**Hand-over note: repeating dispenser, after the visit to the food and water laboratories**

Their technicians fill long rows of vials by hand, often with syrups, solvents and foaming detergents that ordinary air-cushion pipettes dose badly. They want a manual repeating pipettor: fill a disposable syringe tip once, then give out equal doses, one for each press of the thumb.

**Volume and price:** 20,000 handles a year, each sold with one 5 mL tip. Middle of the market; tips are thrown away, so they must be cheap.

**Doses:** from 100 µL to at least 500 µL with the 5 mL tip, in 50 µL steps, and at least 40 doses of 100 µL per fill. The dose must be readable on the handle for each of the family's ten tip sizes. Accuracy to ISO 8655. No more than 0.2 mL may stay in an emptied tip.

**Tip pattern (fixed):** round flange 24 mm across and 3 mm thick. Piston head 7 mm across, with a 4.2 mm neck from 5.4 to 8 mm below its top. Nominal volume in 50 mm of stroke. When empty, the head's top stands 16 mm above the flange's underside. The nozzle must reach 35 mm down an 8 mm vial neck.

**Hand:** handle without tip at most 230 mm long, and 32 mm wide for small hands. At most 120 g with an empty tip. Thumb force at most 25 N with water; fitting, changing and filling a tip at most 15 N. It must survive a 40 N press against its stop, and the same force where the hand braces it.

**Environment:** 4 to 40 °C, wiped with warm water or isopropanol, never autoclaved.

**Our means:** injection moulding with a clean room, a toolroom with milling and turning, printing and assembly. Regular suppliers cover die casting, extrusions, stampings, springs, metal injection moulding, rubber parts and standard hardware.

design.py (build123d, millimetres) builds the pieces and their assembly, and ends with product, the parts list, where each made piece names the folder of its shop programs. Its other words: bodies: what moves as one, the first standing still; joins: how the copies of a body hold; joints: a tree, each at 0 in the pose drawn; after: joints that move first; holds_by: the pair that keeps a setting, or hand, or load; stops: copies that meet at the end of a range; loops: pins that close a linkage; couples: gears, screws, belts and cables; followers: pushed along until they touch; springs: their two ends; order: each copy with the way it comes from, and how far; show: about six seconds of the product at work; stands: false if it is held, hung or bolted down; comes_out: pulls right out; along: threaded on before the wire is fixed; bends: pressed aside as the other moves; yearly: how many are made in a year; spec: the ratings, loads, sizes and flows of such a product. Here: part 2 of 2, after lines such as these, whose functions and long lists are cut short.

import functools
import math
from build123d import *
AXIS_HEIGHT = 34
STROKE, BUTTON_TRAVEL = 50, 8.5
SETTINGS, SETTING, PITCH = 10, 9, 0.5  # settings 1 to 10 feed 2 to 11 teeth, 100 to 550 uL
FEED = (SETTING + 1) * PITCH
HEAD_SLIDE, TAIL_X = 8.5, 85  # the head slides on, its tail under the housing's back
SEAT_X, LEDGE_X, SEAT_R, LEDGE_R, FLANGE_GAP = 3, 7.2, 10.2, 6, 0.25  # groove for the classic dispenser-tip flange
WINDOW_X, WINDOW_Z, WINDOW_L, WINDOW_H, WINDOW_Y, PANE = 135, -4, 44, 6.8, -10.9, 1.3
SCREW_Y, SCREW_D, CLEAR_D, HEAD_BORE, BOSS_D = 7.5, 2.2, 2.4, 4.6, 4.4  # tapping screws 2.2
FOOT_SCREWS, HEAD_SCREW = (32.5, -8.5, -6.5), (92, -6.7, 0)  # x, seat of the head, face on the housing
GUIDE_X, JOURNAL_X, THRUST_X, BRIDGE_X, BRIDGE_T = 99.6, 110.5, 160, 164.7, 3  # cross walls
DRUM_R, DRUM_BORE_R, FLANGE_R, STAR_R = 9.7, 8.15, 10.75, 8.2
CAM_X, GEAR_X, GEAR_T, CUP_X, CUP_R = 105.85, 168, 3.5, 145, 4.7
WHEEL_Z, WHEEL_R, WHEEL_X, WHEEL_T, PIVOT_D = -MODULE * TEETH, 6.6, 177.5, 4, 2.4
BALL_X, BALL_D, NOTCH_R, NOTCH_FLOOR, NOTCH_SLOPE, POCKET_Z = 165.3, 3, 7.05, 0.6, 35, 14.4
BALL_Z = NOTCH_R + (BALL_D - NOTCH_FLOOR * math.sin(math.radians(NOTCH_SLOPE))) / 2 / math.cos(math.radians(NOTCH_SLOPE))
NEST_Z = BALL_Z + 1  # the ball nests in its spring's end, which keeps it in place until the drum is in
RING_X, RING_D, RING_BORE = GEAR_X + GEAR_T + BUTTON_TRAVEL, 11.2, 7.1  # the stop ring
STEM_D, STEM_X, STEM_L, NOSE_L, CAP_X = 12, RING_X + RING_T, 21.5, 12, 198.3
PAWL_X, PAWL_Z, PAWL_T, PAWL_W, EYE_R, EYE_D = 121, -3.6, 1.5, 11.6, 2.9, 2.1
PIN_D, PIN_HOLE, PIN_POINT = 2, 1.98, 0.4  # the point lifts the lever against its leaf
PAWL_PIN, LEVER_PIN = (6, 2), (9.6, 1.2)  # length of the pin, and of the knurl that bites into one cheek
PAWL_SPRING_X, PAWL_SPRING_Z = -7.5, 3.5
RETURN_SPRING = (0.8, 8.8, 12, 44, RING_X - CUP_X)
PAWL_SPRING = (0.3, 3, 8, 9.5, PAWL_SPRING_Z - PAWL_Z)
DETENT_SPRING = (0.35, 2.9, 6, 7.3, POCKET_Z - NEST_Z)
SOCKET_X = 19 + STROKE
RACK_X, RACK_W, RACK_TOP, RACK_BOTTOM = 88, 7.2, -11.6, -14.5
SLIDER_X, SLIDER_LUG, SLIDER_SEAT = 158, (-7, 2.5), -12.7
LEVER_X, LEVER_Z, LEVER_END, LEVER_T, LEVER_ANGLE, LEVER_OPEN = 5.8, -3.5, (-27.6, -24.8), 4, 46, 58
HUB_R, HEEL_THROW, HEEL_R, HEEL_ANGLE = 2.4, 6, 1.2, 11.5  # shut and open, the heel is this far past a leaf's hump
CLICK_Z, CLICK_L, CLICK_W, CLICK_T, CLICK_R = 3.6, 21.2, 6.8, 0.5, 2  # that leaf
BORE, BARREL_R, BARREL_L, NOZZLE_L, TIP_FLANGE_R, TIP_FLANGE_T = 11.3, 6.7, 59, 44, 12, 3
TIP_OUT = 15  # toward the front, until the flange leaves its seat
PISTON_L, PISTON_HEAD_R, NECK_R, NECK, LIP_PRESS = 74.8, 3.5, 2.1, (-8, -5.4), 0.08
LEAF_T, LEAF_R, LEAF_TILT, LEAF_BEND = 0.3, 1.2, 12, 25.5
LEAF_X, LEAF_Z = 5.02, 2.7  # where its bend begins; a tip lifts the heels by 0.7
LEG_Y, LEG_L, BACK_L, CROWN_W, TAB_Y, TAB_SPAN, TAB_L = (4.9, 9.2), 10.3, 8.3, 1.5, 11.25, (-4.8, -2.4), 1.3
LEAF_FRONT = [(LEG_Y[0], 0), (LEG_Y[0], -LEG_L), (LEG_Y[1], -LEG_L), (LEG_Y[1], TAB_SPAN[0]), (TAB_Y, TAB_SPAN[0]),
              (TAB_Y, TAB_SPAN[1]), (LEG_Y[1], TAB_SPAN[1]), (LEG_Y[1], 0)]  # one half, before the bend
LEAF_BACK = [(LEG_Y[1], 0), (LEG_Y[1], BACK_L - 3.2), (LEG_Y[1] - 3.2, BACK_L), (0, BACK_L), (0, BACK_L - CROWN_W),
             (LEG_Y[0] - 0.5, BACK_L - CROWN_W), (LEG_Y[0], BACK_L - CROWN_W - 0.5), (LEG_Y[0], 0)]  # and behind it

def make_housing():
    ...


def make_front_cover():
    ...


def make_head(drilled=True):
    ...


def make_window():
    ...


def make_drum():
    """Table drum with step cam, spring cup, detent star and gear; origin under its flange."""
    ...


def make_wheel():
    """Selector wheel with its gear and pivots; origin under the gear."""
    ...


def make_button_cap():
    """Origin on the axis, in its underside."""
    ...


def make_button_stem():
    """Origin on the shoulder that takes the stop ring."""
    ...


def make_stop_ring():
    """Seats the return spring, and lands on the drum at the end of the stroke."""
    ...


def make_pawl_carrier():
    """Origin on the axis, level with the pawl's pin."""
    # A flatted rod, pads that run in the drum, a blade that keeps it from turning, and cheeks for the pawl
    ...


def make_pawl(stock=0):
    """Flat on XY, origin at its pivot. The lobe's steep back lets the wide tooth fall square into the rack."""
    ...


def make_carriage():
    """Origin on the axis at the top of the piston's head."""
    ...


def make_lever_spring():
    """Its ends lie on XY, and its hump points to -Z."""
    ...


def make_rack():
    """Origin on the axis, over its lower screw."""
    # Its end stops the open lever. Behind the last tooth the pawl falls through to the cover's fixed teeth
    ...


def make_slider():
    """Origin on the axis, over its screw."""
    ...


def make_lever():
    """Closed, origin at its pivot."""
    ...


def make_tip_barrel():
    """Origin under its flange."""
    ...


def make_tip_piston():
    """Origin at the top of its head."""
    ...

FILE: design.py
def make_flange_spring():
    """Legs on XY, toward -Y; the crown is bent up, and the tabs down."""
    middle, bend = LEAF_T / 2, LEAF_R + LEAF_T / 2
    with BuildPart() as spring:
        with BuildSketch():
            Polygon(*LEAF_FRONT, align=None)
        with BuildSketch(Pos(0, 0, middle + bend) * Rot(LEAF_BEND, 0, 0) * Pos(0, 0, -middle - bend)):
            Polygon(*LEAF_BACK, align=None)
        extrude(amount=LEAF_T)
        with BuildSketch(Plane.YZ.offset(LEG_Y[0])):
            with BuildLine():
                JernArc((0, middle), (1, 0), bend, LEAF_BEND)
            trace(line_width=LEAF_T)
        extrude(amount=LEG_Y[1] - LEG_Y[0], dir=(1, 0, 0))
        with BuildSketch(Plane.XZ.offset(-TAB_SPAN[0])):
            with BuildLine():
                arc = JernArc((TAB_Y, middle), (1, 0), bend, -90)
                PolarLine(arc @ 1, TAB_L, direction=arc % 1)
            trace(line_width=LEAF_T)
        extrude(amount=TAB_SPAN[1] - TAB_SPAN[0], dir=(0, 1, 0))
        mirror(about=Plane.YZ)
    return spring.part


def coil(wire, outer, coils, free, fitted):
    with BuildPart() as spring:
        with BuildSketch():
            Circle(outer / 2)
            Circle(outer / 2 - wire, mode=Mode.SUBTRACT)
        extrude(amount=fitted)
    return spring.part


def make_return_spring():
    return coil(*RETURN_SPRING)


def make_pawl_spring():
    return coil(*PAWL_SPRING)


def make_detent_spring():
    return coil(*DETENT_SPRING)


def make_screw(length):
    """Pan-head tapping screw 2.2."""
    r = SCREW_D / 2
    with BuildPart() as screw:
        with BuildSketch(Plane.XZ):
            Polygon((0, -length), (0.2, -length), (r, 1.76 - length), (r, 0), (2.1, 0), (2.1, 1.06), (1.4, 1.83), (0, 1.83),
                    align=None)
        revolve(axis=Axis.Z)
    return screw.part


def pivot_pin(length):
    with BuildPart() as pin:
        Cylinder(PIN_D / 2, length)
        chamfer(pin.edges().sort_by(Axis.Z)[0], PIN_POINT)
    return pin.part


def make_pawl_pin():
    return pivot_pin(PAWL_PIN[0])


def make_lever_pin():
    return pivot_pin(LEVER_PIN[0])


def make_ball():
    with BuildPart() as ball:
        Sphere(BALL_D / 2)
    return ball.part


def at(x, y=0, z=0):
    """A point of the handle in the product's frame."""
    return [x, y, z + AXIS_HEIGHT]


def act(name, joint, grip, place, by, curve):
    return {"act": name, "joint": joint, "from": curve[0][0], "to": curve[-1][0], "grip": grip, "at": place,
            "hold": "Housing-1", "by": by, "curve": curve, "source": "worked"}


# Pairs that press on each other
LIP, HEEL, FLANGE = ["Tip piston-1", "Tip barrel-1"], ["Lever spring-1", "Locking lever-1"], ["Flange spring-1", "Tip barrel-1"]

STEEL = {"material": "stainless steel 304", "finish": "stainless steel"}
STRIP = {"material": "stainless spring steel 301", "finish": "stainless steel", "flexible": True}

if __name__ == "__main__":
    screw = make_screw(9.5)
    assembly = Compound(children=[
        Location(at(0)) * make_housing(),  # Housing-1
        Location(at(0)) * make_front_cover(),  # Front cover-1
        Location(at(0)) * make_head(),  # Head-1
        Location(at(WINDOW_X, WINDOW_Y, WINDOW_Z)) * make_window(),  # Window-1
        Location(at(LEAF_X, 0, LEAF_Z), (0, 90 - LEAF_TILT, 90)) * make_flange_spring(),  # Flange spring-1
        Location(at(HEAD_SCREW[0], SCREW_Y, HEAD_SCREW[1]), (180, 0, 0)) * make_screw(16),  # Head screw-1
        Location(at(THRUST_X)) * make_drum(),  # Drum-1
        Location(at(GEAR_X, 0, WHEEL_Z)) * make_wheel(),  # Selector wheel-1
        Location(at(BALL_X, 0, BALL_Z)) * make_ball(),  # Detent ball-1
        Location(at(BALL_X, 0, NEST_Z)) * make_detent_spring(),  # Detent spring-1
        Location(at(CAP_X)) * make_button_cap(),  # Button cap-1
        Location(at(STEM_X)) * make_button_stem(),  # Button stem-1
        Location(at(RING_X), (0, 90, 0)) * make_stop_ring(),  # Stop ring-1
        Location(at(CUP_X), (0, 90, 0)) * make_return_spring(),  # Return spring-1
        Location(at(PAWL_X)) * make_pawl_carrier(),  # Pawl carrier-1
        Location(at(PAWL_X, 0, PAWL_Z), (90, 0, 0)) * make_pawl(),  # Pawl-1
        Location(at(PAWL_X, 0, PAWL_Z), (90, 0, 0)) * make_pawl_pin(),  # Pawl pin-1
        Location(at(PAWL_X + PAWL_SPRING_X, 0, PAWL_Z)) * make_pawl_spring(),  # Pawl spring-1
        Location(at(SOCKET_X)) * make_carriage(),  # Carriage-1
        Location(at(SOCKET_X + LEVER_X, 0, CLICK_Z)) * make_lever_spring(),  # Lever spring-1
        Location(at(RACK_X)) * make_rack(),  # Rack-1
        Location(at(SLIDER_X)) * make_slider(),  # Filling slider-1
        Location(at(SOCKET_X + LEVER_X, 0, LEVER_Z)) * make_lever(),  # Locking lever-1
        Location(at(SOCKET_X + LEVER_X, 0, LEVER_Z), (90, 0, 0)) * make_lever_pin(),  # Lever pin-1
        Location(at(RACK_X, 0, RACK_BOTTOM), (180, 0, 0)) * screw,  # Screw-1
        Location(at(SLIDER_X, 0, SLIDER_SEAT)) * screw,  # Screw-2
        Location(at(STEM_X - NOSE_L + 2), (0, 90, 0)) * screw,  # Screw-3
        Location(at(FOOT_SCREWS[0], -SCREW_Y, FOOT_SCREWS[1]), (180, 0, 0)) * screw,  # Screw-4
        Location(at(FOOT_SCREWS[0], SCREW_Y, FOOT_SCREWS[1]), (180, 0, 0)) * screw,  # Screw-5
        Location(at(SEAT_X)) * make_tip_barrel(),  # Tip barrel-1
        Location(at(SOCKET_X)) * make_tip_piston(),  # Tip piston-1
    ])

product = {
    "name": "Manual repeating pipettor with syringe tip",
    "yearly": 20000,
    "stands": False,
    "pieces": {
        "Housing": {"folder": "housing", "material": "PC", "finish": "white plastic"},
        "Front cover": {"folder": "front_cover", "material": "PC", "finish": "white plastic"},
        "Head": {"folder": "head", "material": "PC", "finish": "#f5661a plastic"},
        "Window": {"folder": "window", "material": "PC", "finish": "clear"},
        "Flange spring": {"folder": "flange_spring", **STRIP},
        "Drum": {"folder": "drum", "material": "acetal (POM)", "finish": "light grey plastic"},
        "Selector wheel": {"folder": "wheel", "material": "PA6", "finish": "white plastic"},
        "Detent spring": {"folder": "detent_spring", **STEEL},
        "Button cap": {"folder": "button_cap", "material": "PA6", "finish": "white plastic"},
        "Button stem": {"folder": "button_stem", "material": "acetal (POM)", "finish": "white plastic"},
        "Stop ring": {"folder": "stop_ring", **STEEL},
        "Return spring": {"folder": "return_spring", **STEEL},
        "Pawl carrier": {"folder": "pawl_carrier", "material": "ABS", "finish": "black plastic"},
        "Pawl": {"folder": "pawl", "material": "stainless steel 420", "finish": "stainless steel"},
        "Pawl pin": {"folder": "pawl_pin", **STEEL},
        "Pawl spring": {"folder": "pawl_spring", **STEEL},
        "Carriage": {"folder": "carriage", "material": "PA6", "finish": "dark grey plastic"},
        "Rack": {"folder": "rack", "material": "PPS-GF40", "finish": "dark grey plastic"},
        "Filling slider": {"folder": "slider", "material": "ABS", "finish": "white plastic"},
        "Locking lever": {"folder": "lever", "material": "PA6", "finish": "white plastic"},
        "Lever pin": {"folder": "lever_pin", **STEEL},
        "Lever spring": {"folder": "lever_spring", **STRIP},
        "Tip barrel": {"folder": "tip_barrel", "material": "PP medical", "finish": "white plastic"},
        "Tip piston": {"folder": "tip_piston", "material": "HDPE", "finish": "white plastic"},
        "Head screw": {"bought": "TAPPING 2.2x16", **STEEL},
        "Screw": {"bought": "TAPPING 2.2x9.5", **STEEL},
        "Detent ball": {"bought": "BALL 3", "material": "stainless steel 440C", "finish": "stainless steel"},
    },
    "bodies": {
        "handle": ["Housing-1"],
        "button": ["Button cap-1", "Button stem-1", "Stop ring-1", "Pawl carrier-1", "Pawl pin-1", "Screw-3"],
        "pawl": ["Pawl-1"],
        "drum": ["Drum-1"],
        "wheel": ["Selector wheel-1"],
        "ball": ["Detent ball-1"],
        "carriage": ["Carriage-1", "Rack-1", "Filling slider-1", "Lever pin-1", "Lever spring-1", "Screw-1", "Screw-2"],
        "lever": ["Locking lever-1"],
        "barrel": ["Tip barrel-1"],
        "piston": ["Tip piston-1"],
    },
    "joins": [
        ["Window-1", "Housing-1", "snap"],
        ["Flange spring-1", "Housing-1", "snap"],
        ["Head-1", "Front cover-1", "snap"],
        ["Button cap-1", "Button stem-1", "snap"],
        ["Pawl pin-1", "Pawl carrier-1", "press"],
        ["Lever pin-1", "Carriage-1", "press"],
    ],
    "joints": [
        {"name": "dose", "type": "slide", "on": "handle", "moves": "button", "at": at(STEM_X), "axis": [-1, 0, 0],
         "range": [0, BUTTON_TRAVEL]},
        {"name": "pawl", "type": "hinge", "on": "button", "moves": "pawl", "at": at(PAWL_X, 0, PAWL_Z), "axis": [0, -1, 0],
         "range": [0, 7.6]},
        {"name": "dial", "type": "hinge", "on": "handle", "moves": "wheel", "at": at(GEAR_X, 0, WHEEL_Z), "axis": [1, 0, 0]},
        {"name": "drum", "type": "hinge", "on": "handle", "moves": "drum", "at": at(THRUST_X), "axis": [1, 0, 0],
         "holds_by": ["Detent ball-1", "Drum-1"]},
        {"name": "detent", "type": "slide", "on": "handle", "moves": "ball", "at": at(BALL_X, 0, BALL_Z), "axis": [0, 0, 1],
         "range": [0, STAR_R + BALL_D / 2 - BALL_Z]},
        {"name": "fill", "type": "slide", "on": "handle", "moves": "carriage", "at": at(SOCKET_X), "axis": [-1, 0, 0],
         "range": [0, STROKE], "holds_by": LIP},
        # The lever opens fully only near the lower stop; higher up the cover shuts it by its keel
        {"name": "lock", "type": "hinge", "on": "carriage", "moves": "lever", "at": at(SOCKET_X + LEVER_X, 0, LEVER_Z),
         "axis": [0, -1, 0], "range": [0, LEVER_OPEN], "after": {"fill": STROKE}, "holds_by": HEEL},
        {"name": "tip", "type": "slide", "on": "handle", "moves": "barrel", "at": at(SEAT_X), "axis": [0, 0, -1],
         "range": [0, TIP_OUT], "comes_out": True, "after": {"fill": STROKE, "lock": LEVER_OPEN},
         "holds_by": FLANGE},
        {"name": "piston", "type": "slide", "on": "barrel", "moves": "piston", "at": at(0), "axis": [-1, 0, 0],
         "range": [0, STROKE], "holds_by": LIP},
    ],
    "stops": [
        {"joint": "dose", "at": 0, "between": ["Pawl carrier-1", "Drum-1"]},
        {"joint": "dose", "at": BUTTON_TRAVEL, "between": ["Stop ring-1", "Drum-1"]},
        {"joint": "fill", "at": 0, "between": ["Filling slider-1", "Front cover-1"]},
        {"joint": "fill", "at": STROKE, "between": ["Filling slider-1", "Front cover-1"]},
        {"joint": "lock", "at": 0, "between": ["Locking lever-1", "Tip piston-1"]},
        {"joint": "lock", "at": LEVER_OPEN, "between": ["Locking lever-1", "Rack-1"]},
        {"joint": "tip", "at": 0, "between": ["Tip barrel-1", "Housing-1"]},
    ],
    # The pawl pushes the rack over the last FEED of the button's travel, and slips back over the teeth.
    "couples": [
        {"follows": "drum", "drive": "dial", "ratio": -1, "between": ["Drum-1", "Selector wheel-1"]},
    ],
    "loops": [{"between": ["carriage", "piston"], "at": at(SOCKET_X + NECK[1]), "axis": [0, 1, 0],
               "type": "slot", "along": [0, 0, 1]}],
    "followers": [
        {"joint": "pawl", "between": ["Pawl-1", "Drum-1", "Rack-1", "Front cover-1"], "toward": 1},
        {"joint": "detent", "between": ["Detent ball-1", "Drum-1"], "toward": -1},
    ],
    "bends": [FLANGE, HEEL],
    "springs": [
        {"copy": "Return spring-1", "from": ["drum", at(CUP_X)], "to": ["button", at(RING_X)]},
        {"copy": "Pawl spring-1", "from": ["pawl", at(PAWL_X + PAWL_SPRING_X, 0, PAWL_Z)],
         "to": ["button", at(PAWL_X + PAWL_SPRING_X, 0, PAWL_SPRING_Z)]},
        {"copy": "Detent spring-1", "from": ["ball", at(BALL_X, 0, NEST_Z)], "to": ["handle", at(BALL_X, 0, POCKET_Z)]},
    ],
    "order": [
        {"put": ["Housing-1"]},
        {"put": ["Window-1"], "from": [0, -1, 0], "travel": 10},
        {"put": ["Flange spring-1"], "from": [0, 0, -1], "travel": 30},
        {"put": ["Detent spring-1"], "from": [0, 0, -1], "travel": 40},
        {"put": ["Detent ball-1"], "from": [0, 0, -1], "travel": 40},
        {"group": "dosing unit", "steps": [
            {"put": ["Pawl carrier-1"]},
            {"put": ["Pawl spring-1"], "from": [0, 0, -1], "travel": 15},
            {"put": ["Pawl-1"], "from": [0, 0, -1], "travel": 15},
            {"put": ["Pawl pin-1"], "from": [0, -1, 0], "travel": 10},
            {"put": ["Drum-1"], "from": [1, 0, 0], "travel": 70}]},
        {"put": ["@dosing unit"], "from": [0, 0, -1], "travel": 40},
        {"group": "tip", "steps": [
            {"put": ["Tip barrel-1"]},
            {"put": ["Tip piston-1"], "from": [1, 0, 0], "travel": 45}]},
        {"group": "drive", "steps": [
            {"put": ["Carriage-1"]},
            {"put": ["Lever spring-1"], "from": [0, 0, -1], "travel": 20},
            {"put": ["@tip"], "from": [0, 0, -1], "travel": 30},
            {"put": ["Locking lever-1"], "from": [0, 0, -1], "travel": 25},
            {"put": ["Lever pin-1"], "from": [0, -1, 0], "travel": 12},
            {"put": ["Rack-1"], "from": [0, 0, -1], "travel": 10},
            {"put": ["Screw-1"], "from": [0, 0, -1], "travel": 12},
            {"put": ["Front cover-1"], "path": [[0, 0, -0.5], [35, 0, 0], [0, 0, -30]]},
            {"put": ["Filling slider-1"], "from": [0, 0, -1], "travel": 15},
            {"put": ["Screw-2"], "from": [0, 0, 1], "travel": 15}]},
        {"put": ["@drive"], "from": [0, 0, -1], "travel": 40},
        {"put": ["Screw-4", "Screw-5"], "from": [0, 0, -1], "travel": 35},
        {"group": "head", "steps": [
            {"put": ["Head-1"]},
            {"put": ["Selector wheel-1"], "path": [[-1.3, 0, 0], [0, 0, 8], [-20, 0, 0]]}]},
        {"put": ["@head"], "path": [[HEAD_SLIDE, 0, 0], [0, 0, 50]]},
        {"put": ["Head screw-1"], "from": [0, 0, -1], "travel": 35},
        {"put": ["Return spring-1"], "from": [1, 0, 0], "travel": 45},
        {"put": ["Stop ring-1"], "from": [1, 0, 0], "travel": 10},
        {"put": ["Button stem-1"], "from": [1, 0, 0], "travel": 25},
        {"put": ["Screw-3"], "from": [1, 0, 0], "travel": 45},
        {"put": ["Button cap-1"], "from": [1, 0, 0], "travel": 15},
    ],
    "spec": {
        "size": [306, 29, 85],
        "grams": 100,
        "wetted": ["Tip barrel-1", "Tip piston-1"],
        "meets": ["water", "ethanol"],
        "range_c": [4, 40],
        "flows": [{"of": "water", "bar": 2.5, "in": at(SEAT_X - BARREL_L - NOZZLE_L + 1),
                   "out": at(SEAT_X - BARREL_L + 10), "bore": 0.9}],
        "loads": [{"joint": "dose", "newtons": 40},
                  {"on": "Head-1", "newtons": 40, "way": [1, 0, 0], "at": at(180, 0, 35)}],
        "acts": [
            act("lower the slider", "fill", "Filling slider-1", at(SLIDER_X + 2, 0, -28), [LIP],
                [[0, 0], [0.5, 10], [2, 8], [STROKE, 8]]),
            act("raise the locking lever", "lock", "Locking lever-1", at(51, 0, -25), [HEEL],
                [[0, 4.6], [3, 5.5], [HEEL_ANGLE, 2.9], [LEVER_OPEN - HEEL_ANGLE, 2.9], [52, 0.2], [LEVER_OPEN, -1.4]]),
            act("take the tip out", "tip", "Tip barrel-1", at(-15), [FLANGE],
                [[0, 0], [0.2, 10], [0.8, 12], [2, 10], [5, 11.5], [8, 4], [11.5, 0], [TIP_OUT, 0]]),
            act("put a tip in", "tip", "Tip barrel-1", at(-15), [FLANGE],
                [[TIP_OUT, 0], [11.5, 0], [7, 13], [2, 8.5], [0.8, 5], [0, 6]]),
            act("close the locking lever", "lock", "Locking lever-1", at(51, 0, -25), [HEEL],
                [[LEVER_OPEN, 4.6], [55, 5.5], [LEVER_OPEN - HEEL_ANGLE, 2.9], [HEEL_ANGLE, 2.9], [6, 0.2], [0, -1.4]]),
            act("volume dial", "dial", "Selector wheel-1", at(WHEEL_X + WHEEL_T / 2, 0, WHEEL_Z - WHEEL_R + 0.2),
                ["Detent spring-1", ["Detent ball-1", "Drum-1"]],
                [[0, 0], [1, 37], [5, 50], [12, 14], [24, 14], [31, -11], [35, -5], [360 / SETTINGS, 0]]),
            act("fill the tip", "fill", "Filling slider-1", at(SLIDER_X - 2, 0, -28), [LIP, "suction"],
                [[STROKE, 0], [STROKE - 0.5, 10], [STROKE - 2, 8.5], [0, 8.5]]),
            act("press a dose", "dose", "Button cap-1", at(CAP_X + 6, 0, -2), ["Return spring-1", LIP, "back pressure"],
                [[0, 5.5], [BUTTON_TRAVEL - FEED, 7.5], [BUTTON_TRAVEL - FEED + 0.3, 19], [BUTTON_TRAVEL, 21]]),
        ],
    },
    "show": [
        {"move": {"dial": 360 / SETTINGS}, "seconds": 0.3},
        {"move": {"dial": 0}, "seconds": 0.3},
        *[step for dose in (1, 2, 3) for step in (
            {"move": {"dose": BUTTON_TRAVEL - FEED}, "seconds": 0.15},
            {"move": {"dose": BUTTON_TRAVEL, "fill": dose * FEED}, "seconds": 0.3},
            {"move": {"dose": 0}, "seconds": 0.3})],
        {"move": {"fill": STROKE}, "seconds": 0.7},
        {"move": {"lock": LEVER_OPEN}, "seconds": 0.4},
        {"move": {"tip": TIP_OUT}, "seconds": 0.4},
        {"move": {"tip": 0}, "seconds": 0.4},
        {"move": {"lock": 0}, "seconds": 0.4},
        {"move": {"fill": 0}, "seconds": 0.9},
    ],
}
